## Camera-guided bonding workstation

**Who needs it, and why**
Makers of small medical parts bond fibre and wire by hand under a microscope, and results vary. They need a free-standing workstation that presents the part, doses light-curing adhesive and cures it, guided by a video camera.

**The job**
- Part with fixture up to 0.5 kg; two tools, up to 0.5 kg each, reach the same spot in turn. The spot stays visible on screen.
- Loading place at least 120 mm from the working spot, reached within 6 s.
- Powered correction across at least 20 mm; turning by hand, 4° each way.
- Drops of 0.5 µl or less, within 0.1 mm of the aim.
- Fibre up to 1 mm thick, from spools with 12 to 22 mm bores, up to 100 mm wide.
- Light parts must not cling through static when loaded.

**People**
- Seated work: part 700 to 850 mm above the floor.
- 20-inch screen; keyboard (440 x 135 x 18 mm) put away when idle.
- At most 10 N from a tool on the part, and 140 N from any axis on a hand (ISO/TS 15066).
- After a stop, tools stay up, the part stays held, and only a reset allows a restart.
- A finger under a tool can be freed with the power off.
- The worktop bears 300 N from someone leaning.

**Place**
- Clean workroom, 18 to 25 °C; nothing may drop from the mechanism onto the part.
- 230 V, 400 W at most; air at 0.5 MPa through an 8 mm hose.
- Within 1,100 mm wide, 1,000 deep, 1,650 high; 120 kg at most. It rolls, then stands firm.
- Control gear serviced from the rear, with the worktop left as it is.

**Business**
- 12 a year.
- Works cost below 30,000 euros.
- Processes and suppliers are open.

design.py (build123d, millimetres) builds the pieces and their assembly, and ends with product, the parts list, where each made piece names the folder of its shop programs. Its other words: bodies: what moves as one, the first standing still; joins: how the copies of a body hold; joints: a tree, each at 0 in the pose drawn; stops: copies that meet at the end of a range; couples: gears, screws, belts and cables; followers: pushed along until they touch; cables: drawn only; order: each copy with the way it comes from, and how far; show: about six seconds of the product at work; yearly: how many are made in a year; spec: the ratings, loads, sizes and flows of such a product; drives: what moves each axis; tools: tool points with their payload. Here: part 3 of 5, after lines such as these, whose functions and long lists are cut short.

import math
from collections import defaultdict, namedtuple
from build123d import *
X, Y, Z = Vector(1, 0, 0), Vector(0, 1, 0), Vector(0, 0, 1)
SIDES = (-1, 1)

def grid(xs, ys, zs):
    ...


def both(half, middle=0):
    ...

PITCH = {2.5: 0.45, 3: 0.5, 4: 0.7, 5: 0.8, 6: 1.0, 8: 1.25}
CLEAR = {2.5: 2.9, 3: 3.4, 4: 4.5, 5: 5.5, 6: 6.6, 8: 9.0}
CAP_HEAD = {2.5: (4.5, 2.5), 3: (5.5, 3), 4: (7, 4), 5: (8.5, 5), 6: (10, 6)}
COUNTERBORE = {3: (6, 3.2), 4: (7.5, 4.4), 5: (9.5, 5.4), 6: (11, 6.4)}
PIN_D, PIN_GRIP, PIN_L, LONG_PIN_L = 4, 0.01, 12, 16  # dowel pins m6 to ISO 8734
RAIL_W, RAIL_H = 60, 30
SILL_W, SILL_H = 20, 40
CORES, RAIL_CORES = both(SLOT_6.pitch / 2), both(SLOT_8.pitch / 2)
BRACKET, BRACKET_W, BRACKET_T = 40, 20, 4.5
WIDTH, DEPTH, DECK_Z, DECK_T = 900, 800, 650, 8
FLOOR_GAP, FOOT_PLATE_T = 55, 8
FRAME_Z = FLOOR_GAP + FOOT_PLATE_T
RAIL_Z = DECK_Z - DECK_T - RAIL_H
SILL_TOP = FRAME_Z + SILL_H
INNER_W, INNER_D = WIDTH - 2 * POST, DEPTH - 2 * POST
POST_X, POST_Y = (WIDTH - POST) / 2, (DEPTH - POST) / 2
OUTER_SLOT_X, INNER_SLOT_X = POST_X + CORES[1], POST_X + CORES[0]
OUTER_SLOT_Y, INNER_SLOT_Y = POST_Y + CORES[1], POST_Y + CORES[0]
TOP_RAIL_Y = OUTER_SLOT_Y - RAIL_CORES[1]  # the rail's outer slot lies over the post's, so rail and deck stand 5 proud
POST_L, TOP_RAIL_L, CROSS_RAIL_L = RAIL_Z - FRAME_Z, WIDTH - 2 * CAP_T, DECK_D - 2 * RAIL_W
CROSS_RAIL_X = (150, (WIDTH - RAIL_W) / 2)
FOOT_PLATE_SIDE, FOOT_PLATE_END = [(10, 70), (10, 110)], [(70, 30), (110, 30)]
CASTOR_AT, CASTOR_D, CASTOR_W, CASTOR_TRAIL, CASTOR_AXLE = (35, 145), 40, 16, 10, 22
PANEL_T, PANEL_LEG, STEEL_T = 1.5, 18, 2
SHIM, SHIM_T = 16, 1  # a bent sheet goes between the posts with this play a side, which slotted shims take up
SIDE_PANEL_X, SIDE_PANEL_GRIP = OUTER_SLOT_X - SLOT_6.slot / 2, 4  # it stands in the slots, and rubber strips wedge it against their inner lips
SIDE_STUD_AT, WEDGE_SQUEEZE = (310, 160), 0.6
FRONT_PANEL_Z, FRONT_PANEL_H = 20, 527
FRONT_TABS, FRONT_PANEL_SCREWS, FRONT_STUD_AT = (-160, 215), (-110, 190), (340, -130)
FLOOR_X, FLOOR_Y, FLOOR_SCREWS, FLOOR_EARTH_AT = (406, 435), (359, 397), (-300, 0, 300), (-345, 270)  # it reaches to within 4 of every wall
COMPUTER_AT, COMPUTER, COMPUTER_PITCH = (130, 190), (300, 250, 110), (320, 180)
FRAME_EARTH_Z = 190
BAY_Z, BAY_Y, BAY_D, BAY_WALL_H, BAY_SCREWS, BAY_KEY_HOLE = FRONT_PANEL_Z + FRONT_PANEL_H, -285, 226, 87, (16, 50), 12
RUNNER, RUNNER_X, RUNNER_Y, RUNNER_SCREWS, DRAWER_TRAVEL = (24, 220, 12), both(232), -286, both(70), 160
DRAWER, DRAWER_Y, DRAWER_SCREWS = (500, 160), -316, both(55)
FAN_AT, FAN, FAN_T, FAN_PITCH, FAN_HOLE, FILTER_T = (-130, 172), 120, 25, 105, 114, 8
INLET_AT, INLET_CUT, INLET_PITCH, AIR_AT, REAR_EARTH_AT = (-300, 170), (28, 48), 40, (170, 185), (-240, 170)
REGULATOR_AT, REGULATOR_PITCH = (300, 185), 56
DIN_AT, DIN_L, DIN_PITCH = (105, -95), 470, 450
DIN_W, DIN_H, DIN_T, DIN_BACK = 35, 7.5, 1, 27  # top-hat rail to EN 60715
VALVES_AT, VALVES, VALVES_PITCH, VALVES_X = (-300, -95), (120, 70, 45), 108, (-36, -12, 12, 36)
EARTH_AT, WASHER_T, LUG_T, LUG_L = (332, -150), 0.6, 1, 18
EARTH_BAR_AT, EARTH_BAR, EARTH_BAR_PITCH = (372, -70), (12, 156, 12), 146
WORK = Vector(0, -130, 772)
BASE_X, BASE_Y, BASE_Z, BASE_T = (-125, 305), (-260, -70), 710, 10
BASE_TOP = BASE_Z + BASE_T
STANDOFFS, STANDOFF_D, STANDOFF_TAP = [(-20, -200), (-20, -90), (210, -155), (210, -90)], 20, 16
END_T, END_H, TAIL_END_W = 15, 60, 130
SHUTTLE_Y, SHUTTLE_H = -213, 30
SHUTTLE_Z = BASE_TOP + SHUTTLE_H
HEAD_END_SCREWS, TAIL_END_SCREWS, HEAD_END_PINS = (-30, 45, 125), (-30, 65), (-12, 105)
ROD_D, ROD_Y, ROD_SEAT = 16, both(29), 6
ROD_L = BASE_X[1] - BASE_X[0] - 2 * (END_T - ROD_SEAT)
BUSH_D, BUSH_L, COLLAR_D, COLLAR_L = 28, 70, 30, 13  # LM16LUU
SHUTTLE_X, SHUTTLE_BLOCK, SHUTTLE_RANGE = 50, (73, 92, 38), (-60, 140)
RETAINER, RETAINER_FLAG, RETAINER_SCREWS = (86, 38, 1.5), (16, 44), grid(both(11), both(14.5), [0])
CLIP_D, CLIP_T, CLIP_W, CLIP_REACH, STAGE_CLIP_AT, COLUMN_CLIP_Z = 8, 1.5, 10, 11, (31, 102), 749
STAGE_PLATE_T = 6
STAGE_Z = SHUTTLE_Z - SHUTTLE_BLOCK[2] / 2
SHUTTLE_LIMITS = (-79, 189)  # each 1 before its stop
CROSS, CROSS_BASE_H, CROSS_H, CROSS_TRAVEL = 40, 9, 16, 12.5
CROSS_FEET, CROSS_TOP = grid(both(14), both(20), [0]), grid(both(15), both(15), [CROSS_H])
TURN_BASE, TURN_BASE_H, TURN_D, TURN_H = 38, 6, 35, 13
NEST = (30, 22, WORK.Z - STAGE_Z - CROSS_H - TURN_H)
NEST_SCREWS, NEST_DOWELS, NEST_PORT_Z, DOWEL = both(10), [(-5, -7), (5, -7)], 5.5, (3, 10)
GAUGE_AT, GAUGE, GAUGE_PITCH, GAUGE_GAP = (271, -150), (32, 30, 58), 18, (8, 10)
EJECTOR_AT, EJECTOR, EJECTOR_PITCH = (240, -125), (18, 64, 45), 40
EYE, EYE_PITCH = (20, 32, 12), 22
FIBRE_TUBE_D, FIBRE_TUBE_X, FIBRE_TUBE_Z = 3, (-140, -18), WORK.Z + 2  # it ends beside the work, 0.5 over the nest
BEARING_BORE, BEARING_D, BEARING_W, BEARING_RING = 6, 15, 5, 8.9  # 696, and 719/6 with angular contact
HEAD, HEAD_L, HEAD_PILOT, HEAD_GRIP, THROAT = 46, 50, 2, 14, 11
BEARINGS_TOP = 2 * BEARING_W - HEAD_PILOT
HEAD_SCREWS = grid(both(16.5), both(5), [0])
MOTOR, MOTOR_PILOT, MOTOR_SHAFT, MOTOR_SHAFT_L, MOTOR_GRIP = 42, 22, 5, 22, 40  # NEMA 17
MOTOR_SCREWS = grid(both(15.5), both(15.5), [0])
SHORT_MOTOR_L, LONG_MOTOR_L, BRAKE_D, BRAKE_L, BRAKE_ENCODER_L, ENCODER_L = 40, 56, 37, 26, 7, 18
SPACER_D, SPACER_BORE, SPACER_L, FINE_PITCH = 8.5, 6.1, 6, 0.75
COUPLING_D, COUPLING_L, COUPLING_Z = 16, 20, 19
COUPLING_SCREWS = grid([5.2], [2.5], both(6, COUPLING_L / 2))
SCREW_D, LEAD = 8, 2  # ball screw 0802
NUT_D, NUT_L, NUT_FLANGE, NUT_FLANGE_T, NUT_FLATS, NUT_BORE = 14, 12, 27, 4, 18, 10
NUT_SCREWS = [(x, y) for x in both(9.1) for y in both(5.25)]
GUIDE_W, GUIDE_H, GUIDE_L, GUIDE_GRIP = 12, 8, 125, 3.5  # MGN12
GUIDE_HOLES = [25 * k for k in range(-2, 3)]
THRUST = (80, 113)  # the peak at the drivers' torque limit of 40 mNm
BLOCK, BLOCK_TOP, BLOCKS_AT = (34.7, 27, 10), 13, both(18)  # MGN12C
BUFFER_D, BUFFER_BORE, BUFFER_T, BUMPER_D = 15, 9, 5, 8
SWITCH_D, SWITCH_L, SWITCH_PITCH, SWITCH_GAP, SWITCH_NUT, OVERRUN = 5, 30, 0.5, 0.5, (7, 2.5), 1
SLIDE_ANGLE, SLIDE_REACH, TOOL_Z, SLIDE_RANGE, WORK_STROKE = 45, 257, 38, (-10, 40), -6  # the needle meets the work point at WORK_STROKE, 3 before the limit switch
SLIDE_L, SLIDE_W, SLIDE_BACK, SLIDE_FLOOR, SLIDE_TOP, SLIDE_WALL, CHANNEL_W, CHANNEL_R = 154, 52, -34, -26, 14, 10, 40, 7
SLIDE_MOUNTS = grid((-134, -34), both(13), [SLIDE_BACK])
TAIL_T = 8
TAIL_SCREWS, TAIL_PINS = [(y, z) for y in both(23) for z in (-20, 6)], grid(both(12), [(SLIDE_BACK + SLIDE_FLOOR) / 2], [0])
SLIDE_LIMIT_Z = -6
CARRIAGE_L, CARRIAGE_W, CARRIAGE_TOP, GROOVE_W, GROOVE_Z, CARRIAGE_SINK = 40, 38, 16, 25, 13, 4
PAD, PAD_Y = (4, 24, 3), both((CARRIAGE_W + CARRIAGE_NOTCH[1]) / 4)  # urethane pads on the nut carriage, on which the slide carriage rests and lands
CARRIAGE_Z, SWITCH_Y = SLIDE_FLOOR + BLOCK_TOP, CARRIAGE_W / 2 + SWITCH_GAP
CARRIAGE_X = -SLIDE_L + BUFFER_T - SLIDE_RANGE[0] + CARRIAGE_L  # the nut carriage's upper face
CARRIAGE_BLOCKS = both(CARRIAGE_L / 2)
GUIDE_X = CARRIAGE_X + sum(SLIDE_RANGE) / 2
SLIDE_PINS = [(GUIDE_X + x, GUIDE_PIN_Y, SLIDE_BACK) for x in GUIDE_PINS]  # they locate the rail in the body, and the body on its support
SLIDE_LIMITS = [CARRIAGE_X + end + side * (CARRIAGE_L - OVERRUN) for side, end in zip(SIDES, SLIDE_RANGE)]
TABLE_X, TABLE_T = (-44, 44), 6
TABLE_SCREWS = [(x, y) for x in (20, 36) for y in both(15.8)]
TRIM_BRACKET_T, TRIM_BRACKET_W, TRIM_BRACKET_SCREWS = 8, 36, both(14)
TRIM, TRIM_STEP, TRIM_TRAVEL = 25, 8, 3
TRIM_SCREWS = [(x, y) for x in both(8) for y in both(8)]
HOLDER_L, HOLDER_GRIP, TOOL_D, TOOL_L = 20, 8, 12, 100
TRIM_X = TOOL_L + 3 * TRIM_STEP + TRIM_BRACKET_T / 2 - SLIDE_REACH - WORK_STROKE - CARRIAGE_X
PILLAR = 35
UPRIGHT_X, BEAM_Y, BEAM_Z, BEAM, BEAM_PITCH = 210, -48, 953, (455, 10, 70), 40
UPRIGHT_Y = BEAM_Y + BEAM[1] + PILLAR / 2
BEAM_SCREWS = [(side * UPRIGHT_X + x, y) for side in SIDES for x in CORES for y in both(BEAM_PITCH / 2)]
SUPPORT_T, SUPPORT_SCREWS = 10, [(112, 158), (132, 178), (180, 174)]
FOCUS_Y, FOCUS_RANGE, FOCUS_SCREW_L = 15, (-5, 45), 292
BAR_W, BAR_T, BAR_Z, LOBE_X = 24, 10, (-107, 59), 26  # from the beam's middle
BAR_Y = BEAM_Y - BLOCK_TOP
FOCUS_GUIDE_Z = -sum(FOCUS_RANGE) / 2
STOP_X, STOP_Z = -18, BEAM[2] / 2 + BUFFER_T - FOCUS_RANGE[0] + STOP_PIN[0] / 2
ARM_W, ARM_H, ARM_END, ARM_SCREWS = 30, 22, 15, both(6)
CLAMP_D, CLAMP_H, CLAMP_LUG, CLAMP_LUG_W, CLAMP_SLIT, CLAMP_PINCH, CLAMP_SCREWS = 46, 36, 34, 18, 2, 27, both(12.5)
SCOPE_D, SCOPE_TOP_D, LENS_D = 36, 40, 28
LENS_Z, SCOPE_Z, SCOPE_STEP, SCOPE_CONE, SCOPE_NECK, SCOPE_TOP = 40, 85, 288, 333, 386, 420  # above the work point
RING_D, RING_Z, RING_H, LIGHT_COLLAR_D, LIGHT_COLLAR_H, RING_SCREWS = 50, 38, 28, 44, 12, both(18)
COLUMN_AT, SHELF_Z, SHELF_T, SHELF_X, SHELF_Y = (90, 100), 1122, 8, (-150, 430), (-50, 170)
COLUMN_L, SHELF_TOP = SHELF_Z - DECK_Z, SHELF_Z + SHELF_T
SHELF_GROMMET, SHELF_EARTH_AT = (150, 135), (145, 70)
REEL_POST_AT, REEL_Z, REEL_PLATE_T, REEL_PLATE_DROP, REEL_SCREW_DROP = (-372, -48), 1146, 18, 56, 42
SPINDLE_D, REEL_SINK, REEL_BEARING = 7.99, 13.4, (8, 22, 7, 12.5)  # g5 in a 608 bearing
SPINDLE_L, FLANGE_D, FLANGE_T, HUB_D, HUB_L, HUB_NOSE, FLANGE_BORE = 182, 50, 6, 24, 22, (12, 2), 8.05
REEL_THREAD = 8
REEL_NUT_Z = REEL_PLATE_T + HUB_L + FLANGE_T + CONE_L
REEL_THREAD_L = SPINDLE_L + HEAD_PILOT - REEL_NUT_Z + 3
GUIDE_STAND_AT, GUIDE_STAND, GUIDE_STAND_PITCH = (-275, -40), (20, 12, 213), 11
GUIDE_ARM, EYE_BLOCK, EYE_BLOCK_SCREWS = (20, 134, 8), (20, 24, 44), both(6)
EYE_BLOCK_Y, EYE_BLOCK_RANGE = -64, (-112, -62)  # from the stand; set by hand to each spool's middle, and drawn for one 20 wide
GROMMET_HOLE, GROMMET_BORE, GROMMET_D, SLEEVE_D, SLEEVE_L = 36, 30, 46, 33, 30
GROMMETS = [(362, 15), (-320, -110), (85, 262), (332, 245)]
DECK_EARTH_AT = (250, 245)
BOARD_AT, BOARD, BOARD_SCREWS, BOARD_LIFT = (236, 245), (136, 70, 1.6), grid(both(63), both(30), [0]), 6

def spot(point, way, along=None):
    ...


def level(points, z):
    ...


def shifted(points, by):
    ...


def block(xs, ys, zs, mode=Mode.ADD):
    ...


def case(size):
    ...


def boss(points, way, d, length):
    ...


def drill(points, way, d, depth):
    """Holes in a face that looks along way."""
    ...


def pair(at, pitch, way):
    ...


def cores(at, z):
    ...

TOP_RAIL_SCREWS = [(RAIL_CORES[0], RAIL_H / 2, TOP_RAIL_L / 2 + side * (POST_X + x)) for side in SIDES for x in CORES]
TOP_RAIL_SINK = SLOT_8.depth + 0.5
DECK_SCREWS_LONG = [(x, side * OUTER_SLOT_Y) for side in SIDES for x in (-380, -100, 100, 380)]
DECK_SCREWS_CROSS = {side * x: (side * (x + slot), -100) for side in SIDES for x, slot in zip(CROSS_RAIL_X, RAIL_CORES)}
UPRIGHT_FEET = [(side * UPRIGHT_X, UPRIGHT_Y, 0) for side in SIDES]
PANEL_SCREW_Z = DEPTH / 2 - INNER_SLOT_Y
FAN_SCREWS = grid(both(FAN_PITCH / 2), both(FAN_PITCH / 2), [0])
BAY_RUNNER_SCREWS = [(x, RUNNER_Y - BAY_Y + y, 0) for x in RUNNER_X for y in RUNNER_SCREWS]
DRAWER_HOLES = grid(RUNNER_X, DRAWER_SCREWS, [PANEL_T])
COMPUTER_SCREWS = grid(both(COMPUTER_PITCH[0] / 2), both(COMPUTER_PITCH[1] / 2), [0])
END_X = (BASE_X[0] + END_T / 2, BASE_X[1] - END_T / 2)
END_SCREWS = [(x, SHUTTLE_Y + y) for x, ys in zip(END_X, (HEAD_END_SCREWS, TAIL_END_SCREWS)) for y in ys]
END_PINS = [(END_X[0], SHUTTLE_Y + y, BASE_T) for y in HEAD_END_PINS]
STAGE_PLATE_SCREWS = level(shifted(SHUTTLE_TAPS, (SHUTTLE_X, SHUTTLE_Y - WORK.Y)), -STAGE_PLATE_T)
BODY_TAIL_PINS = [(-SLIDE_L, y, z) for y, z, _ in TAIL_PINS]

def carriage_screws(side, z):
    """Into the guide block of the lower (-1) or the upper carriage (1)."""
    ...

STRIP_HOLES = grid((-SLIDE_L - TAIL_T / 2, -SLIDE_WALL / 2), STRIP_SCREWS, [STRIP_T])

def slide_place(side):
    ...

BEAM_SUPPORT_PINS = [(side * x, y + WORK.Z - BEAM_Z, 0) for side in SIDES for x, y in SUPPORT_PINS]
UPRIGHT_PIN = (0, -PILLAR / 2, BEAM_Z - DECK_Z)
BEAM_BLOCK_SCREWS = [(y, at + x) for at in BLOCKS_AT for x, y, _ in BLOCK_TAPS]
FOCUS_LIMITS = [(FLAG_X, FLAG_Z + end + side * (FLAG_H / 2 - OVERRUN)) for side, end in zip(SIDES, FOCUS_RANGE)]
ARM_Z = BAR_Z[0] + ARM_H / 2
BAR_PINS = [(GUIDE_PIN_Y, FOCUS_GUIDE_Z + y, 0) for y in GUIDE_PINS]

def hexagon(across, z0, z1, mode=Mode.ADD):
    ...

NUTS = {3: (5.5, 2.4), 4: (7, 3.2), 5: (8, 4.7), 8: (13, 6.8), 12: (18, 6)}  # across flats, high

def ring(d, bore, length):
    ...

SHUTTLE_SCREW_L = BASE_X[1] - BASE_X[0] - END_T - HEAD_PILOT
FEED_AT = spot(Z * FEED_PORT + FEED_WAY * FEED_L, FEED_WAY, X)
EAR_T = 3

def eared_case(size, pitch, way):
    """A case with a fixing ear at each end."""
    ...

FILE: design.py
def make_din_rail():
    with BuildPart() as part:
        block(both(DIN_L / 2), both(DIN_BACK / 2), (0, DIN_H))
        block(both(DIN_L / 2), both(DIN_W / 2), (DIN_H - DIN_T, DIN_H))
        block(both(DIN_L), both(DIN_BACK / 2 - DIN_T), (DIN_T, DIN_H), Mode.SUBTRACT)
        drill(pair((0, 0), DIN_PITCH, X), -Z, CLEAR[4], DIN_T)
    return part.part


DIN_UNITS = {"Breaker": ((36, 85, 70), 2), "Terminal block": ((62, 56, 47), 4), "Power supply": ((63, 125, 113), 3), "Safety relay": ((23, 99, 114), 3),
             "Contactor": ((45, 58, 73), 2), "Drive terminals": ((90, 56, 47), 8)}  # size, and terminals in each of two rows
DIN_ROW = [("Breaker", 185), ("Terminal block", 125), ("Power supply", 50), ("Safety relay", -5), ("Contactor", -48), ("Contactor", -98), ("Drive terminals", -170)]


def din_terminals(piece, row):
    (width, length, height), ways = DIN_UNITS[piece]
    return [(width * ((k + 0.5) / ways - 0.5), row * (length / 2 - 7), height - 12) for k in range(ways)]


def make_din_unit(piece):
    """A case whose clip hooks behind the rail's lips."""
    width, length, height = DIN_UNITS[piece][0]
    with BuildPart() as part:
        block(both(width / 2), both(length / 2), (DIN_H - 3, height - 12))
        block(both(width / 2), both(length / 2 - 14), (DIN_H, height))
        block(both(width), both(DIN_BACK / 2 + 1), (0, DIN_H), Mode.SUBTRACT)
        block(both(width), both(DIN_W / 2), (DIN_H - DIN_T, DIN_H), Mode.SUBTRACT)
        drill(din_terminals(piece, -1) + din_terminals(piece, 1), Z, 5, 4)
    return part.part


def make_filter_regulator():
    with BuildPart() as part:
        eared_case((REGULATOR_PITCH + 12, 40, 50), REGULATOR_PITCH, X)
        boss([(0, -20, 28)], -Y, 36, 65)
        boss([(0, 20, 28)], Y, 28, 22)
        boss([(0, 0, 50)], Z, 32, 14)
    return part.part


def make_valve_block():
    with BuildPart() as part:
        eared_case(VALVES, VALVES_PITCH, X)
        boss(grid(VALVES_X, [18], [VALVES[2]]), Z, 10, 10)
    return part.part


def make_computer():
    with BuildPart() as part:
        case(COMPUTER)
        fillet(part.edges().filter_by(Axis.Y).group_by(Axis.Z)[-1], 6)
        case((COMPUTER_PITCH[0] + 16, COMPUTER[1], EAR_T))
        drill(COMPUTER_SCREWS, -Z, CLEAR[4], EAR_T)
    return part.part


def make_keyboard():
    with BuildPart() as part:
        with BuildSketch():
            RectangleRounded(440, 135, 6)
        extrude(amount=14)
        with Locations((0, 0, 16)):
            with GridLocations(38, 22, 11, 5):
                Box(35, 18, 4)
    return part.part


FAN_THREAD = (FAN_SCREWS, -Z, 4, 10)


def make_fan():
    # Frame, hub and struts, without the blades
    with BuildPart() as part:
        with BuildSketch():
            RectangleRounded(FAN, FAN, 6)
            Circle(FAN_HOLE / 2, mode=Mode.SUBTRACT)
            Circle(22)
            for turn in (45, -45):
                Rectangle(FAN_HOLE + 2, 4, rotation=turn)
        extrude(amount=FAN_T)
        drill(*FAN_THREAD)
    return part.part


def make_fan_filter():
    with BuildPart() as part:
        with BuildSketch():
            RectangleRounded(FAN + 4, FAN + 4, 6)
            with GridLocations(9, 1, 11, 1):
                Rectangle(5, 90, mode=Mode.SUBTRACT)
        extrude(amount=FILTER_T)
        drill(FAN_SCREWS, -Z, CLEAR[4], FILTER_T)
    return part.part


INLET_D = 40


def make_mains_inlet():
    with BuildPart() as part:
        case((INLET_PITCH + 10, INLET_CUT[1] + 6, EAR_T))
        block(both(INLET_CUT[0] / 2 - 0.4), both(INLET_CUT[1] / 2 - 0.4), (-INLET_D, 0))
        block(both(12), (-21, -5), (-14, EAR_T), Mode.SUBTRACT)
        block(both(9), (8, 20), (EAR_T, EAR_T + 3))
        drill(pair((0, 0), INLET_PITCH, X), -Z, CLEAR[3], EAR_T)
    return part.part


def make_air_inlet():
    with BuildPart() as part:
        hexagon(17, 0, 6)
        boss([(0, 0, 0)], Z, 14, 16)
        boss([(0, 0, 0)], -Z, 12, 20)
        drill([(0, 0, 16)], Z, 8, 36)
    return part.part


def make_board_spacer():
    return ring(6, 3.2, BOARD_LIFT)


def make_toothed_washer():
    return ring(10, 5.3, WASHER_T)


def make_earth_lug():
    with BuildPart() as part:
        boss([(0, 0, 0)], Z, 9.5, LUG_T)
        block(both(2), (0, LUG_L), (0, LUG_T))
        block(both(2.5), (9, LUG_L), (0, 5))
        drill([(0, 0, 0)], -Z, 5.3, LUG_T)
    return part.part


EARTH_WAYS = [(0, 8 * k - 60, EARTH_BAR[2]) for k in range(16)]


def make_earth_bar():
    with BuildPart() as part:
        eared_case(EARTH_BAR, EARTH_BAR_PITCH, Y)
        drill(EARTH_WAYS, Z, 4.5, 6)
    return part.part


# ---------------------------------------------------------------- where each copy goes, in the order of assembly

places, bodies, order, joins = defaultdict(list), {"frame": []}, [], []
joints, stops, couples, drives, tools = [], [], [], [], []
profiles, earth_lugs = {}, {}
WORLD = Location()


def copy(piece, at, body="frame"):
    places[piece].append(at)
    bodies.setdefault(body, []).append(name := f"{piece}-{len(places[piece])}")
    return name


def axis_of(at, way=Z):
    return (at * Pos(way)).position - at.position


def point(at, p):
    return (at * Pos(*p)).position


def put(steps, names, way=None, travel=60, then=()):
    """A step of the order; then: further straight moves, from the copy's place outward."""
    step = {"put": names if isinstance(names, list) else [names]}
    if then:
        step["path"] = [list(way * travel), *map(list, then)]
    elif way is not None:
        step.update({"from": list(way), "travel": travel})
    steps.append(step)


def fit(steps, piece, at, way=None, travel=60, body="frame", then=()):
    put(steps, name := copy(piece, at, body), way, travel, then)
    return name


def bench(steps, name):
    """A group that is built aside."""
    steps.append({"group": name, "steps": []})
    return steps[-1]["steps"]


def screw(steps, piece, at, points, way, body="frame", deep=0, then=()):
    """Screws whose heads bear on points (given in the frame at), and look along way; deep: how far they are sunk."""
    names = [copy(piece, at * spot(p, way), body) for p in points]
    put(steps, names, axis_of(at, way), int(piece.rpartition("x")[2]) + 3 + deep, then)
    return names


def fit_profile(steps, piece, at, length, way, travel):
    """A profile, whose slot nuts are slid in before it is fitted."""
    name = copy(piece, at)
    profiles[name] = (group := bench(steps, f"{name} with nuts"), axis_of(at), length)
    put(group, name)
    put(steps, f"@{name} with nuts", way, travel)
    return name


def fit_lug(steps, name, at, then=(), body="frame"):
    """A toothed washer, which bites through the anodising, and on it the lug of an earth wire; gives the height of both."""
    fit(steps, "Toothed washer", at, axis_of(at), 10, body, then)
    fit(steps, "Earth lug", at * Pos(0, 0, WASHER_T), axis_of(at), 10, body, then)
    earth_lugs[name] = point(at, (0, LUG_L, WASHER_T + 2.5)), axis_of(at, Y)
    return WASHER_T + LUG_T


def fit_earth_stud(steps, name, at, t, flush_in=None, body="frame"):
    """A stud that holds nothing but the lug. at lies on the inner face of a sheet; flush_in: the sheet, where no screw head may show."""
    if flush_in:
        joins.append([fit(steps, "Clinch stud", at * Pos(0, 0, -t), -axis_of(at), 12), flush_in, "press"])
    else:
        screw(steps, "Button screw M5x10", at, [(0, 0, -t)], -Z, body)
    fit(steps, "Nut M5", at * Pos(0, 0, fit_lug(steps, name, at, body=body)), axis_of(at), 10, body)


def fit_earth_screw(steps, name, at, piece="Button screw M5x8", then=()):
    """A screw that holds nothing but the lug."""
    screw(steps, piece, at, [(0, 0, fit_lug(steps, name, at, then))], Z, then=then)


def fit_slot_nut(profile, p, way):
    group, along, length = profiles[profile]
    if len(group) == 1:
        put(group, [], along, length)
    group[1]["put"].append(copy("Rail nut" if "rail" in profile else "Slot nut", spot(p, way, along)))


def slot_screw(steps, piece, grip, way, targets, shimmed=False, **more):
    """Screws into slot nuts; targets are (profile, point on its face)."""
    for profile, p in targets:
        fit_slot_nut(profile, p, way)
    if shimmed:
        put(steps, [copy("Shim", spot(p, way, Y)) for _, p in targets], Y, SHIM + 4, **more)
    return screw(steps, piece, WORLD, [Vector(*p) + way * (grip + SHIM_T * shimmed) for _, p in targets], way, **more)


def fit_pins(steps, piece, at, points, way, proud=PIN_L / 2, length=PIN_L, body="frame"):
    """Dowel pins in the face of piece that looks along way."""
    names = [copy(f"Dowel pin {PIN_D}x{length}", at * spot(Vector(*p) + way * (proud - length), way), body) for p in points]
    put(steps, names, axis_of(at, way), length - proud + 2)
    joins.extend([name, piece, "press"] for name in names)


def fit_clinch_nuts(steps, sheet, at, points):
    """They are pressed into the sheet's far face, z = 0."""
    put(steps, names := [copy("Clinch nut", at * spot(p, -Z)) for p in points], -axis_of(at), 5)
    joins.extend([name, sheet, "press"] for name in names)


def fit_grommet(at, plate):
    grommet = fit(order, "Grommet", at, Z, SLEEVE_L + 5)
    order.append({"put": [tie := copy("Cable tie", at * Pos(0, 0, 4 - SLEEVE_L))], "in_place": "tied"})
    joins.extend([[grommet, plate, "snap"], [tie, grommet, "tie"]])


def fit_bracket(corner, first, first_way, second, second_way, then=()):
    """first_way and second_way look out of the two profiles."""
    fit(order, "Corner bracket", spot(corner, second_way.cross(first_way), second_way), (first_way + second_way).normalized(), 30)
    slot_screw(order, "Button screw M5x10", BRACKET_T, first_way, [(first, Vector(*corner) + second_way * BRACKET * 0.6)], then=then)
    slot_screw(order, "Button screw M5x10", BRACKET_T, second_way, [(second, Vector(*corner) + first_way * BRACKET * 0.6)], then=then)


def joint(name, kind, on, moves, at, axis, **more):
    joints.append({"name": name, "type": kind, "on": on, "moves": moves, "at": list(at), "axis": list(axis), **more})


def end_stops(name, ends, low, high):
    stops.extend({"joint": name, "at": at, "between": between} for at, between in zip(ends, (low, high)))


def fit_bearing(steps, at, body, way, travel=15, kind="Bearing"):
    names = [copy(f"{kind} inner", at, body), copy(f"{kind} outer", at)]
    put(steps, names, way, travel)
    return names


def fit_head(steps, at, body, piece="Cap screw M4x20"):
    """The drive head with its pair of bearings; at has z along the shaft, toward the motor."""
    group = bench(steps, f"{body} head")
    fit(group, "Drive head", at)
    for z in (BEARING_W - HEAD_PILOT, -HEAD_PILOT):
        fit_bearing(group, at * Pos(0, 0, z), body, -axis_of(at), kind="Angular bearing")
    put(steps, f"@{body} head", axis_of(at), 20)
    screw(steps, piece, at, level(HEAD_SCREWS, HEAD_GRIP), Z, deep=HEAD_L - HEAD_GRIP)
    fit(steps, "Lock ring", at * Pos(0, 0, BEARINGS_TOP), axis_of(at), HEAD_L)


def fit_motor(steps, at, body, shaft, braked=False, turn=0):
    """Spacer, locknut, coupling and motor on the shaft's journal. The coupling goes in with its screws, which turn brings to the key holes that stay free."""
    up, coupling_at = axis_of(at), at * Rot(0, 0, turn) * Pos(0, 0, COUPLING_Z)
    fit(steps, "Bearing spacer", at * Pos(0, 0, BEARINGS_TOP), up, HEAD_L, body)
    fit(steps, "Locknut", at * Pos(0, 0, BEARINGS_TOP + SPACER_L), up, HEAD_L, body)
    group = bench(steps, f"{body} coupling")
    coupling = fit(group, "Coupling", coupling_at, body=body)
    screw(group, "Cap screw M2.5x8", coupling_at, COUPLING_SCREWS, Y, body, deep=4)
    put(steps, f"@{body} coupling", up, HEAD_L)
    face = at * Pos(0, 0, HEAD_L)
    kind, caps = ("Slide motor", {"Motor brake": SHORT_MOTOR_L, "Slide encoder": SHORT_MOTOR_L + BRAKE_L}) if braked else ("Servo motor", {"Motor encoder": LONG_MOTOR_L})
    motor = [copy(kind, face), copy(f"{kind} shaft", face, body), *[copy(cap, face * Pos(0, 0, z)) for cap, z in caps.items()]]
    put(steps, motor, up, MOTOR_SHAFT_L + 6)
    screw(steps, "Cap screw M3x45", face, level(MOTOR_SCREWS, MOTOR_GRIP), Z, deep=36)
    joins.extend([[coupling, shaft, "clamp"], [coupling, motor[1], "clamp"]])
    joint(body, "hinge", "frame", body, at.position, up)
    return motor[:2]


def fit_ball_screw(steps, kind, head, nut_at, body, piece="Cap screw M3x10"):
    """The screw, whose nut goes into the carriage that is already on the bench."""
    names = [copy(f"{kind} screw", head * Pos(0, 0, -HEAD_PILOT), f"{body} screw"), copy(f"{kind} nut", nut_at, body)]
    put(steps, names, axis_of(head), SHUTTLE_SCREW_L)
    screw(steps, piece, nut_at, level(NUT_SCREWS, NUT_FLANGE_T), Z, body)
    return names


def screw_drive(name, unit, motor, speed, way, brake=False):
    couples.append({"follows": f"{name} screw", "drive": name, "ratio": way * 360 / LEAD, "between": unit, "unit": True})
    drives.append({"joint": name, "by": motor, "rated": THRUST[0], "peak": THRUST[1], "speed": speed, "brake": brake})


def fit_switches(steps, at, points, way, wall):
    """Limit switches whose faces lie at points and look along way; each is set, then locked by a nut on the face that lies wall behind it."""
    put(steps, [copy("Limit switch", at * spot(p, way)) for p in points], -axis_of(at, way), SWITCH_L)
    put(steps, [copy("Switch nut", at * spot(Vector(*p) - way * wall, -way)) for p in points], -axis_of(at, way), SWITCH_L - wall + 2)


CORNERS = [(sx, sy) for sx in SIDES for sy in SIDES]
UNDER_DECK = DECK_Z - DECK_T
OUT_BELOW = [-Z * 130, Y * DEPTH]


def fit_panels(posts):
    """The side panels go down the posts' slots, and the front panel is screwed on, while the top is still open."""
    for s in SIDES:
        group = bench(order, f"side {s}")
        panel = fit(group, "Side panel", spot((s * (SIDE_PANEL_X + PANEL_T / 2) - PANEL_T / 2, 0, 0), X, Y))
        fit_earth_stud(group, f"side {s}", spot((s * SIDE_PANEL_X, *SIDE_STUD_AT), -s * X, -s * Z), PANEL_T, panel)
        put(order, f"@side {s}", Z, POST_L)
        for sy in SIDES:
            at = spot((s * (SIDE_PANEL_X + PANEL_T), sy * INNER_D / 2, (RAIL_Z + SILL_TOP) / 2), -s * sy * Z, s * X)
            joins.append([fit(order, "Wedge strip", at, -sy * Y, 6, then=[s * X * 20]), posts[s, sy], "snap"])
    at, group = spot((0, -DEPTH / 2, FRONT_PANEL_Z + FRONT_PANEL_H / 2), Y, -X), bench(order, "front")
    fit_earth_stud(group, "front", at * Pos(*FRONT_STUD_AT, PANEL_T) * Rot(0, 0, 180), PANEL_T, fit(group, "Front panel", at))
    put(order, "@front", -Y, 50)
    for s in SIDES:
        slot_screw(order, "Button screw M5x8", PANEL_T, -s * X, [(posts[s, -1], point(at, (-s * INNER_W / 2, y, PANEL_SCREW_Z))) for y in FRONT_PANEL_SCREWS], shimmed=True)


def fit_bay(posts):
    at, group = Pos(0, BAY_Y, BAY_Z), bench(order, "bay")
    fit(group, "Bay", at)
    for x in RUNNER_X:
        runner_at = Pos(x, RUNNER_Y, BAY_Z + STEEL_T)
        put(group, runner := [copy("Runner", runner_at), copy("Runner bar", runner_at, "drawer")], Z, 20)
    screw(group, "Button screw M4x6", at, BAY_RUNNER_SCREWS, -Z)
    at = Pos(0, DRAWER_Y, BAY_Z + STEEL_T + RUNNER[2])
    drawer = fit(group, "Drawer", at, Z, 20, "drawer")
    screw(group, "Button screw M4x6", at, DRAWER_HOLES, Z, "drawer")
    joins.append([fit(group, "Keyboard", at * Pos(0, 0, PANEL_T), Z, 25, "drawer"), drawer, "rests"])
    put(order, "@bay", Y, 60, [Z * 120])
    for s in SIDES:
        slot_screw(order, "Button screw M5x8", STEEL_T, -s * X, [(posts[s, -1], (s * INNER_W / 2, -INNER_SLOT_Y, BAY_Z + z)) for z in BAY_SCREWS], shimmed=True, then=[Y * 60, Z * 120])
    joint("drawer", "slide", "frame", "drawer", runner_at.position, -Y, range=(0, DRAWER_TRAVEL), holds_by="hand")
    end_stops("drawer", (0, DRAWER_TRAVEL), runner, runner)

def assemble_frame():
    posts, side_sills, end_sills, plates = {}, {}, {}, {}
    for sx, sy in CORNERS:
        plates[sx, sy] = spot((sx * WIDTH / 2, sy * DEPTH / 2, FLOOR_GAP if sx == sy else FRAME_Z), Z * sx * sy, -X * sx)
    on_plate = lambda sx, sy, points, z: [(sx * (WIDTH / 2 - u), sy * (DEPTH / 2 - v), z) for u, v in points]
    put(order, [copy("Foot plate", at) for at in plates.values()])
    for sx, sy in CORNERS:
        posts[sx, sy] = fit_profile(order, "Post", Pos(sx * POST_X, sy * POST_Y, FRAME_Z), POST_L, Z, 30)
        screw(order, "Button screw M5x20", WORLD, cores((sx * POST_X, sy * POST_Y), FLOOR_GAP), -Z)
    for s in SIDES:
        side_sills[s] = fit_profile(order, "Side sill", spot((s * OUTER_SLOT_X, INNER_D / 2, FRAME_Z + SILL_H / 2), -Y, X), INNER_D, s * X, 50)
        end_sills[s] = fit_profile(order, "End sill", spot((-INNER_W / 2, s * INNER_SLOT_Y, FRAME_Z + SILL_H / 2), X, Y), INNER_W, s * Y, 60)
    slot_screw(order, "Button screw M5x12", FOOT_PLATE_T, -Z,
               [(sill, p) for sx, sy in CORNERS for sill, holes in ((side_sills[sx], FOOT_PLATE_SIDE), (end_sills[sy], FOOT_PLATE_END)) for p in on_plate(sx, sy, holes, FRAME_Z)])
    for k, (sx, sy) in enumerate(CORNERS, 1):
        foot, at = bench(order, f"foot {k}"), Pos(sx * POST_X, sy * POST_Y)
        fit(foot, "Levelling foot", at)
        fit(foot, "Nut M8", at * Pos(0, 0, FLOOR_GAP - NUTS[8][1]), Z, 40)
        put(order, f"@foot {k}", -Z, 40)
        at = Pos(on_plate(sx, sy, [CASTOR_AT], 0)[0]) * Rot(0, 0, 90 + 90 * sy)
        axle = at * spot((0, CASTOR_TRAIL, CASTOR_AXLE), X)
        put(order, [copy("Castor fork", at), copy("Castor wheel", axle, f"castor {k}")], -Z, 20)
        joint(f"castor {k}", "hinge", "frame", f"castor {k}", axle.position, X)
    at, group = Pos(0, 0, SILL_TOP), bench(order, "floor")
    fit_clinch_nuts(group, fit(group, "Floor", at), at, shifted(COMPUTER_SCREWS, COMPUTER_AT))
    fit_earth_stud(group, "floor", at * Pos(*FLOOR_EARTH_AT, STEEL_T), STEEL_T)
    put(order, "@floor", Z, POST_L)
    slot_screw(order, "Button screw M5x6", STEEL_T, Z, [(end_sills[s], (x, s * INNER_SLOT_Y, SILL_TOP)) for s in SIDES for x in FLOOR_SCREWS])
    at = spot((-INNER_W / 2, INNER_SLOT_Y, FRAME_EARTH_Z), X, Z)
    fit_slot_nut(posts[-1, 1], at.position, X)
    fit_earth_screw(order, "frame", at, "Button screw M5x6")
    fit_panels(posts)

    rails, cross_rails, middle = {}, {}, RAIL_Z + RAIL_H / 2
    for s in SIDES:
        at = spot((s * TOP_RAIL_L / 2, s * TOP_RAIL_Y, middle), -s * X, -s * Y)
        rails[s] = fit_profile(order, "Top rail", at, TOP_RAIL_L, Z, 30)
        screw(order, "Cap screw M5x30", at, shifted(TOP_RAIL_SCREWS, -Y * TOP_RAIL_SINK), Y, deep=TOP_RAIL_SINK)
        for sx in SIDES:
            joins.append([fit(order, "Rail cap", spot((sx * TOP_RAIL_L / 2, s * TOP_RAIL_Y, middle), sx * X, Y), sx * X, 10), rails[s], "press"])
            fit_bracket((sx * INNER_W / 2, s * OUTER_SLOT_Y, RAIL_Z), rails[s], -Z, posts[sx, s], -sx * X, [X * -sx * 40, Y * -s * 70, Z * 120])
    fit_bay(posts)
    for sx in SIDES:
        for x, toward in zip(CROSS_RAIL_X, (sx, -sx)):
            cross_rails[sx * x] = fit_profile(order, "Cross rail", spot((sx * x, CROSS_RAIL_L / 2, middle), -Y, X), CROSS_RAIL_L, Z, 40)
            for s in SIDES:
                fit_bracket((sx * x + toward * RAIL_W / 2, s * CROSS_RAIL_L / 2, middle), rails[s], -s * Y, cross_rails[sx * x], toward * X, [(Y * -s + X * toward) * 20, Z * 80])
    deck = fit(order, "Deck", Pos(0, 0, DECK_Z), Z, 30)
    slot_screw(order, "Countersunk screw M5x16", DECK_T, Z,
               [(rails[math.copysign(1, y)], (x, y, UNDER_DECK)) for x, y in DECK_SCREWS_LONG] + [(cross_rails[x], (*p, UNDER_DECK)) for x, p in DECK_SCREWS_CROSS.items()])
    fit_pins(order, deck, Pos(0, 0, DECK_Z), UPRIGHT_FEET, Z)
    for at in GROMMETS:
        fit_grommet(Pos(*at, DECK_Z), deck)
    fit_earth_screw(order, "deck", spot((*DECK_EARTH_AT, UNDER_DECK), -Z, -X), then=OUT_BELOW)
    return posts, deck


def fit_pillar(piece, at):
    name = fit(order, piece, Pos(*at, DECK_Z), Z, 30)
    screw(order, "Button screw M5x20", WORLD, cores(at, UNDER_DECK), -Z, then=OUT_BELOW)
    return name


def fit_clip(steps, at, body="frame"):
    fit(steps, "Cable clip", at, axis_of(at), 10, body)
    screw(steps, "Button screw M4x6", at, [(0, 0, CLIP_T)], Z, body)


BEAM_PLACE = spot((0, BEAM_Y, BEAM_Z), -Y, X)
FOCUS_HEAD = Pos(0, FOCUS_Y, SHELF_TOP)
COLUMN_CLIP = spot((COLUMN_AT[0] - PILLAR / 2, COLUMN_AT[1], COLUMN_CLIP_Z), -X, Z)


def assemble_gantry():
    for s in SIDES:
        at = (s * UPRIGHT_X, UPRIGHT_Y)
        fit_pins(order, fit_pillar("Upright", at), Pos(*at, DECK_Z), [UPRIGHT_PIN], -Y)
    beam = fit(order, "Beam", BEAM_PLACE, -Y, 30)
    screw(order, "Cap screw M5x16", BEAM_PLACE, level(BEAM_SCREWS, -COUNTERBORE[5][1]), Z, deep=6)
    fit_pins(order, beam, BEAM_PLACE, BEAM_SUPPORT_PINS, Z)
    bumpers = [fit(order, "Bumper", BEAM_PLACE * spot((x, s * BEAM[2] / 2, -BEAM[1] / 2), s * Y), s * Z, 10) for x, s in ((STOP_X, 1), (0, -1))]
    joins.extend([name, beam, "glue"] for name in bumpers)
    fit_switches(order, BEAM_PLACE, level(FOCUS_LIMITS, BLOCK_TOP - SWITCH_GAP), Z, BLOCK_TOP - SWITCH_GAP + BEAM[1])

    bar_at, slide = BEAM_PLACE * Pos(0, 0, BLOCK_TOP), bench(order, "focus slide")
    bar = fit(slide, "Focus bar", bar_at, body="focus")
    stop = fit(slide, "Stop pin", bar_at * spot((STOP_X, STOP_Z, BAR_T), -Z), Y, BAR_T + 2, "focus")
    joins.append([stop, bar, "press"])
    fit_pins(slide, bar, bar_at, BAR_PINS, -Z, PIN_L - BAR_T, body="focus")
    clamp_at = Pos(0, WORK.Y, BEAM_Z + FOCUS_GUIDE_Z)
    clamp = fit(slide, "Camera clamp", clamp_at, -Y, 20, "focus")
    screw(slide, "Cap screw M4x16", bar_at, [(0, FOCUS_GUIDE_Z + y, COUNTERBORE[4][1]) for y in CLAMP_SCREWS], -Z, "focus", deep=5)
    rail_at = spot((0, BAR_Y, BEAM_Z + FOCUS_GUIDE_Z), Y, Z)
    fit(slide, "Guide rail", rail_at, Y, 20, "focus")
    screw(slide, "Cap screw M3x8", rail_at, grid(GUIDE_HOLES, [0], [GUIDE_GRIP]), Z, "focus", deep=5)
    for z in BLOCKS_AT:
        fit(slide, "Guide block", spot((0, BAR_Y, BEAM_Z + z), Y, Z), Z, GUIDE_L)
    put(order, "@focus slide", -Y, 40)
    screw(order, "Cap screw M3x10", BEAM_PLACE, level(BEAM_BLOCK_SCREWS, CAP_HEAD[3][1] - BEAM[1]), -Z, deep=4)

    arm_at, group = Pos(0, FOCUS_Y, BEAM_Z + BAR_Z[0] + ARM_H), bench(order, "focus screw with arm")
    arm = fit(group, "Nut arm", arm_at, body="focus")
    unit = fit_ball_screw(group, "Focus", FOCUS_HEAD, arm_at, "focus")
    put(order, "@focus screw with arm", Y, 100)
    screw(order, "Cap screw M4x20", bar_at, grid(ARM_SCREWS, [ARM_Z], [BAR_T]), Z, "focus")

    fit_pillar("Column", COLUMN_AT)
    fit_clip(order, COLUMN_CLIP)
    group = bench(order, "shelf")
    shelf = fit(group, "Shelf", Pos(0, 0, SHELF_TOP))
    fit(group, "Top block", FOCUS_HEAD * Pos(0, 0, -SHELF_T), -Z, 20)
    fit_head(group, FOCUS_HEAD, "focus screw", "Cap screw M4x30")
    put(order, "@shelf", Z, 100)
    put(order, [copy("Toothed washer", Pos(p)) for p in cores(COLUMN_AT, SHELF_TOP)], Z, 10)
    screw(order, "Button screw M5x20", WORLD, cores(COLUMN_AT, SHELF_TOP + WASHER_T), Z)
    fit_earth_screw(order, "shelf", spot((*SHELF_EARTH_AT, SHELF_Z), -Z, -X))
    motor = fit_motor(order, FOCUS_HEAD, "focus screw", unit[0])
    fit_grommet(Pos(*SHELF_GROMMET, SHELF_TOP), shelf)
    joint("focus", "slide", "frame", "focus", clamp_at.position, Z, range=FOCUS_RANGE)
    end_stops("focus", FOCUS_RANGE, [stop, bumpers[0]], [arm, bumpers[1]])
    screw_drive("focus", unit, motor, 20, -1)

    scope = fit(order, "Microscope", Pos(WORK), Z, 160, "focus")
    screw(order, "Cap screw M4x16", clamp_at, [(CLAMP_LUG_W / 2 - 2, -CLAMP_PINCH, 0)], X, "focus", deep=3)
    joins.append([clamp, scope, "clamp"])
    light_at, group = Pos(WORK + Z * RING_Z), bench(order, "light")
    fit(group, "Ring light", light_at, body="focus")
    fit(group, "Light collar", light_at * Pos(0, 0, RING_H), Z, 10, "focus")
    screw(group, "Cap screw M3x20", light_at, grid(RING_SCREWS, [0], [RING_H + LIGHT_COLLAR_H]), Z, "focus")
    put(order, "@light", -Z, 50)
    screw(order, "Set screw M4x6", light_at, [(0, -LENS_D / 2 - 6, RING_H + LIGHT_COLLAR_H / 2)], -Y, "focus")
    tools.append({"on": scope, "at": list(WORK + Z * LENS_Z), "payload_kg": 0.2})


def holder_place(side):
    return slide_place(side) * spot((CARRIAGE_X + TRIM_X - TRIM_BRACKET_T / 2 - 3 * TRIM_STEP, 0, TOOL_Z), -X, -Y)


def assemble_slide(side, hand, tool):
    at, name, rider, holder = slide_place(side), f"{hand} tool", f"{hand} table", f"{hand} holder"
    up, out, steps = axis_of(at, X), axis_of(at), bench(order, f"{hand} slide")
    body = fit(steps, "Slide body", at)
    fit_pins(steps, body, at, SLIDE_PINS, -Z, length=LONG_PIN_L)
    fit_pins(steps, body, at, BODY_TAIL_PINS, -X)
    rail_at = at * Pos(GUIDE_X, 0, SLIDE_FLOOR)
    fit(steps, "Guide rail", rail_at, out, 50)
    screw(steps, "Cap screw M3x8", rail_at, grid(GUIDE_HOLES, [0], [GUIDE_GRIP]), Z, deep=40)
    upper = fit(steps, "Buffer ring", at * spot((-SLIDE_WALL, 0, 0), -X), out, 40)
    for x, on in zip(CARRIAGE_BLOCKS[::-1], (rider, name)):
        fit(steps, "Guide block", at * Pos(CARRIAGE_X + x, 0, SLIDE_FLOOR), -up, GUIDE_L, on)
    head_at = at * spot((0, 0, 0), X, -Y)
    fit_head(steps, head_at, f"{name} screw")
    carriage_at, group = at * Pos(CARRIAGE_X, 0, 0), bench(steps, f"{hand} carriages")
    pusher = fit(group, "Nut carriage", carriage_at, body=name)
    unit = fit_ball_screw(group, "Slide", head_at, carriage_at * spot((0, 0, 0), X, Y), name, "Button screw M3x10")  # low heads leave the pads room to give
    put(group, pads := [copy("Landing pad", carriage_at * spot((0, y, 0), X, Y), name) for y in PAD_Y], up, 10)
    joins.extend([pad, pusher, "glue"] for pad in pads)
    carriage = fit(group, "Slide carriage", carriage_at, up, SLIDE_L, rider)
    put(steps, f"@{hand} carriages", -up, SLIDE_L + 40)
    for end, on in zip(SIDES, (name, rider)):
        screw(steps, "Cap screw M3x25", carriage_at, carriage_screws(end, GROOVE_Z - CARRIAGE_SINK), Z, on, deep=8)
    motor = fit_motor(steps, head_at, f"{name} screw", unit[0], braked=True, turn=180)
    tail_at = at * spot((-SLIDE_L, 0, 0), -X, -Y)
    lower = fit(steps, "Tail buffer", tail_at * Pos(0, 0, -BUFFER_T), -up, 20)
    inner, _ = fit_bearing(steps, tail_at, f"{name} screw", -up)
    tail = fit(steps, "Tail plate", tail_at, -up, 20)
    screw(steps, "Cap screw M3x16", tail_at, level(TAIL_SCREWS, TAIL_T), Z)
    joins.extend([[upper, body, "glue"], [lower, tail, "glue"], [inner, unit[0], "press"]])
    strip_at = at * Pos(0, 0, SLIDE_TOP)
    fit(steps, "Cover strip", strip_at, out, 20)
    screw(steps, "Button screw M3x6", strip_at, STRIP_HOLES, Z)
    fit_switches(steps, at, grid(SLIDE_LIMITS, [-side * SWITCH_Y], [SLIDE_LIMIT_Z]), side * Y, SLIDE_W / 2 - SWITCH_Y)

    table_at, group = carriage_at * Pos(0, 0, CARRIAGE_TOP), bench(steps, rider)
    holder_at = holder_place(side)
    trim_at = holder_at * Pos(0, 0, -3 * TRIM_STEP)
    fit(group, "Slide table", table_at, body=rider)
    fit(group, "Trim bracket", trim_at, out, 10, rider)
    screw(group, "Cap screw M3x10", table_at, grid([TRIM_X], TRIM_BRACKET_SCREWS, [COUNTERBORE[3][1]]), -Z, rider, deep=4)
    put(steps, f"@{rider}", out, 20)
    screw(steps, "Cap screw M3x10", table_at, level(TABLE_SCREWS, TABLE_T - COUNTERBORE[3][1]), Z, rider, deep=4)
    trim = [copy("Trim base", trim_at, rider), copy("Trim saddle", trim_at, f"{hand} trim saddle"), copy("Trim top", trim_at, holder)]
    put(steps, trim, out, 40)
    screw(steps, "Cap screw M3x12", trim_at, level(TRIM_SCREWS, -TRIM_BRACKET_T), -Z, rider)
    fit(steps, "Tool holder", holder_at, -up, 20, holder)
    screw(steps, "Cap screw M3x12", holder_at, level(TRIM_SCREWS, HOLDER_GRIP), Z, holder, deep=HOLDER_L - HOLDER_GRIP)
    tip = fit(steps, tool, holder_at, -up, 30, holder)
    screw(steps, "Set screw M4x6", holder_at, [(0, TOOL_D / 2 + 6, HOLDER_L / 2)], Y, holder)
    if tool == "Needle valve":
        joins.append([fit(steps, "Syringe", holder_at * FEED_AT, axis_of(holder_at * FEED_AT), 10, holder), tip, "press"])

    support_at = spot((WORK.X, BEAM_Y, WORK.Z), -Y, X)
    fit(steps, f"{hand.title()} support", support_at, Y, 20)
    screw(steps, "Cap screw M4x12", at, shifted(SLIDE_MOUNTS, Z * (COUNTERBORE[4][1] - SUPPORT_T)), -Z, deep=5)
    put(order, f"@{hand} slide", -Y, 160)
    screw(order, "Cap screw M5x18", support_at, [(side * x, y, -BEAM[1]) for x, y in SUPPORT_SCREWS], -Z, then=[Y * 40, X * side * 300])

    joint(name, "slide", "frame", name, carriage_at.position, up, range=SLIDE_RANGE)
    end_stops(name, SLIDE_RANGE, [pusher, lower], [carriage, upper])
    screw_drive(name, unit, motor, 30, -1, brake=True)
    joint(f"{hand} float", "slide", name, rider, carriage_at.position, up, range=(0, SLIDE_RANGE[1]), holds_by="load")
    end_stops(f"{hand} float", (0, SLIDE_RANGE[1]), [carriage, pads[0]], [carriage, upper])
    for label, on, moves, way, between in ((f"{hand} trim across", rider, f"{hand} trim saddle", X, trim[:2]), (f"{hand} trim depth", f"{hand} trim saddle", holder, Y, trim[1:])):
        joint(label, "slide", on, moves, point(trim_at, (0, 0, TRIM_STEP * (1 if way is X else 2))), axis_of(trim_at, way), range=both(TRIM_TRAVEL), holds_by=between)
        end_stops(label, both(TRIM_TRAVEL), between, between)
    tools.append({"on": tip, "at": list(point(holder_at, (0, 0, TOOL_L))), "payload_kg": 0.5})


SHUTTLE_HEAD = spot((BASE_X[0], SHUTTLE_Y, SHUTTLE_Z), -X, -Y)
STAGE_PLACE = Pos(WORK.X, WORK.Y, STAGE_Z)
STAGE_CLIP = STAGE_PLACE * Pos(*STAGE_CLIP_AT)


def assemble_shuttle():
    steps = bench(order, "shuttle unit")
    base = fit(steps, "Shuttle base", Pos(0, 0, BASE_Z))
    put(steps, [copy("Standoff", Pos(*at, DECK_Z)) for at in STANDOFFS], -Z, 10)
    screw(steps, "Cap screw M6x16", WORLD, level(STANDOFFS, BASE_TOP - COUNTERBORE[6][1]), Z, deep=7)
    left_at = spot((BASE_X[0] + END_T, SHUTTLE_Y, SHUTTLE_Z), X, Y)
    fit_pins(steps, base, Pos(0, 0, BASE_Z), END_PINS[:1], Z)
    joins.append([fit(steps, "Diamond pin", Pos(0, 0, BASE_Z) * Pos(END_PINS[1]), Z, PIN_L / 2 + 2), base, "press"])
    fit(steps, "Head end plate", left_at, Z, 20)
    screw(steps, "Cap screw M5x20", WORLD, level(END_SCREWS[:len(HEAD_END_SCREWS)], BASE_Z), -Z)
    fit_head(steps, SHUTTLE_HEAD, "shuttle screw")
    rod_x, length = BASE_X[0] + END_T - ROD_SEAT, SHUTTLE_BLOCK[0]
    rods = [copy("Guide rod", spot((rod_x, SHUTTLE_Y + y, SHUTTLE_Z), X)) for y in ROD_Y]
    put(steps, rods, X, 20)
    screw(steps, "Cap screw M5x16", left_at, grid(ROD_Y, [0], [COUNTERBORE[5][1] - END_T]), -Z, deep=6)
    collar_at = lambda x: spot((x, SHUTTLE_Y + ROD_Y[0], SHUTTLE_Z), X, Y)
    collars = [fit(steps, "Stop collar", collar_at(SHUTTLE_X - length / 2 - RETAINER[2] + SHUTTLE_RANGE[0] - COLLAR_L), X, ROD_L)]

    carriage_at, group = Pos(SHUTTLE_X, SHUTTLE_Y, SHUTTLE_Z), bench(steps, "shuttle carriage")
    carriage = fit(group, "Shuttle carriage", carriage_at, body="shuttle")
    put(group, [copy("Ball bushing", carriage_at * spot((-length / 2, y, 0), X), "shuttle") for y in ROD_Y], -X, length + 5)
    retainer_at = carriage_at * spot((-length / 2, 0, 0), -X, -Y)
    retainer = fit(group, "Bushing retainer", retainer_at, -X, 10, "shuttle")
    screw(group, "Button screw M3x6", retainer_at, level(RETAINER_SCREWS, RETAINER[2]), Z, "shuttle")
    unit = fit_ball_screw(group, "Shuttle", SHUTTLE_HEAD, carriage_at * spot((-length / 2, 0, 0), -X, Y), "shuttle")
    fit(group, "Stage plate", STAGE_PLACE, -Z, 20, "shuttle")
    screw(group, "Countersunk screw M4x12", STAGE_PLACE, STAGE_PLATE_SCREWS, -Z, "shuttle")
    cross = [copy("Cross stage", STAGE_PLACE, "shuttle"), copy("Cross table", STAGE_PLACE, "cross")]
    put(group, cross, Z, 50)
    screw(group, "Countersunk screw M3x10", STAGE_PLACE, level(CROSS_FEET, -STAGE_PLATE_T), -Z, "shuttle")
    fit_clip(group, STAGE_CLIP, "shuttle")
    put(steps, "@shuttle carriage", X, ROD_L + 50)
    motor = fit_motor(steps, SHUTTLE_HEAD, "shuttle screw", unit[0])
    collars.append(fit(steps, "Stop collar", collar_at(SHUTTLE_X + length / 2 + SHUTTLE_RANGE[1]), X, 100))
    right_at = spot((BASE_X[1], SHUTTLE_Y, SHUTTLE_Z), X, Y)
    inner, _ = fit_bearing(steps, right_at * Pos(0, 0, -END_T), "shuttle screw", X)
    fit(steps, "Tail end plate", right_at, X, 20)
    screw(steps, "Cap screw M5x16", right_at, grid(ROD_Y, [0], [-COUNTERBORE[5][1]]), Z, deep=6)
    screw(steps, "Cap screw M5x20", WORLD, level(END_SCREWS[len(HEAD_END_SCREWS):], BASE_Z), -Z)
    joins.extend([[inner, unit[0], "press"], *([name, rods[0], "clamp"] for name in collars)])
    joint("shuttle", "slide", "frame", "shuttle", carriage_at.position, X, range=SHUTTLE_RANGE)
    end_stops("shuttle", SHUTTLE_RANGE, [retainer, collars[0]], [carriage, collars[1]])
    screw_drive("shuttle", unit, motor, 30, 1)

    turn_at = STAGE_PLACE * Pos(0, 0, CROSS_H)
    turn = [copy("Rotary stage", turn_at, "cross"), copy("Rotary table", turn_at, "turntable")]
    put(steps, turn, Z, 30)
    screw(steps, "Cap screw M3x10", turn_at, level(CROSS_TOP, TURN_BASE_H), Z, "cross")
    nest_at = turn_at * Pos(0, 0, TURN_H)
    dowels = [copy("Dowel", nest_at * Pos(*p, -4), "turntable") for p in NEST_DOWELS]
    put(steps, dowels, Z, 15)
    joins.extend([name, turn[1], "press"] for name in dowels)
    nest = fit(steps, "Nest", nest_at, Z, 15, "turntable")
    screw(steps, "Cap screw M3x10", nest_at, grid(NEST_SCREWS, [0], [6]), Z, "turntable", deep=6)
    fit(steps, "Air fitting", nest_at * spot((0, NEST[1] / 2, NEST_PORT_Z), Y, X), Y, 10, "turntable")
    joint("cross", "slide", "shuttle", "cross", point(STAGE_PLACE, (0, 0, CROSS_BASE_H)), Y, range=both(CROSS_TRAVEL))
    end_stops("cross", both(CROSS_TRAVEL), cross, cross)
    drives.append({"joint": "cross", "by": cross, "rated": 30, "peak": 60, "speed": 10, "brake": False})
    joint("turntable", "hinge", "cross", "turntable", turn_at.position, Z, range=both(5), holds_by=turn)
    end_stops("turntable", both(5), turn, turn)
    tools.append({"on": nest, "at": list(WORK), "payload_kg": 0.5})

    fit(steps, "Fibre tube", spot((FIBRE_TUBE_X[0], WORK.Y, FIBRE_TUBE_Z), X), -X, FIBRE_TUBE_X[1] - FIBRE_TUBE_X[0])
    screw(steps, "Set screw M4x6", WORLD, [(END_X[0], WORK.Y, FIBRE_TUBE_Z + FIBRE_TUBE_D / 2 + 6)], Z)
    fit(steps, "Gauge block", Pos(*GAUGE_AT, BASE_TOP), Z, 70)
    fit(steps, "Ejector", Pos(*EJECTOR_AT, BASE_TOP), Z, 70)
    screw(steps, "Cap screw M4x16", WORLD, level(pair(GAUGE_AT, GAUGE_PITCH, X) + pair(EJECTOR_AT, EJECTOR_PITCH, Y), BASE_Z), -Z)
    eye_at = Pos(BASE_X[1] - END_T / 2, SHUTTLE_Y, BASE_TOP + END_H) * Rot(0, 0, 180)
    fit(steps, "Photo eye", eye_at, Z, 10)
    screw(steps, "Cap screw M3x16", eye_at, pair((0, 0, EYE[2]), EYE_PITCH, Y), Z)
    face = STAGE_Z - STAGE_PLATE_T - SWITCH_GAP
    fit_switches(steps, WORLD, grid(SHUTTLE_LIMITS, [WORK.Y], [face]), Z, face - BASE_Z)
    put(order, "@shuttle unit", -Y, 360)
    screw(order, "Cap screw M6x20", WORLD, level(STANDOFFS, UNDER_DECK), -Z, then=OUT_BELOW)


REEL_PLACE = spot((REEL_POST_AT[0], REEL_POST_AT[1] - PILLAR / 2, REEL_Z), -Y, X)
REEL_HEAD = REEL_PLACE * Rot(180, 0, 0)


def assemble_reel():
    fit_pillar("Reel post", REEL_POST_AT)
    steps = bench(order, "reel drive")
    fit(steps, "Reel plate", REEL_PLACE)
    fit_head(steps, REEL_HEAD, "reel")
    spindle = fit(steps, "Reel spindle", REEL_HEAD * Pos(0, 0, -HEAD_PILOT), -Y, 45, "reel")
    drives.append({"joint": "reel", "by": fit_motor(steps, REEL_HEAD, "reel", spindle, turn=180), "rated": 0.3, "peak": 0.6, "speed": 360, "brake": False})
    fit_bearing(steps, REEL_PLACE * Pos(0, 0, REEL_PLATE_T - REEL_BEARING[2]), "reel", -Y, SPINDLE_L, "Reel bearing")
    flange_at = REEL_PLACE * Pos(0, 0, REEL_PLATE_T)
    flange = fit(steps, "Reel flange", flange_at, -Y, SPINDLE_L, "reel")
    screw(steps, "Set screw M4x6", flange_at, [(0, SPINDLE_D / 2 + 6, HUB_L / 2)], Y, "reel")
    put(order, "@reel drive", Z, 70)
    screw(order, "Cap screw M5x16", REEL_PLACE, grid(CORES, [-REEL_SCREW_DROP], [REEL_PLATE_T - REEL_SINK]), Z, deep=REEL_SINK)
    nut_at = REEL_PLACE * Pos(0, 0, REEL_NUT_Z)
    nut = fit(order, "Reel nut", nut_at, -Y, REEL_THREAD_L, "reel nut")
    joint("reel nut", "screw", "reel", "reel nut", nut_at.position, -Y, pitch=PITCH[REEL_THREAD], range=(0, 360 * REEL_THREAD_L / PITCH[REEL_THREAD]), holds_by=[nut, spindle], comes_out=True)
    stops.append({"joint": "reel nut", "at": 0, "between": [nut, flange]})


EYE_BLOCK_PLACE = Pos(GUIDE_STAND_AT[0], GUIDE_STAND_AT[1] + EYE_BLOCK_Y, DECK_Z + GUIDE_STAND[2] - EYE_BLOCK[2])
GUIDE_EYE = EYE_BLOCK_PLACE * spot((0, -EYE_BLOCK[1] / 2, EYE[1] / 2), -Y, -X)
BOARD_PLACE = Pos(*BOARD_AT, DECK_Z + BOARD_LIFT)
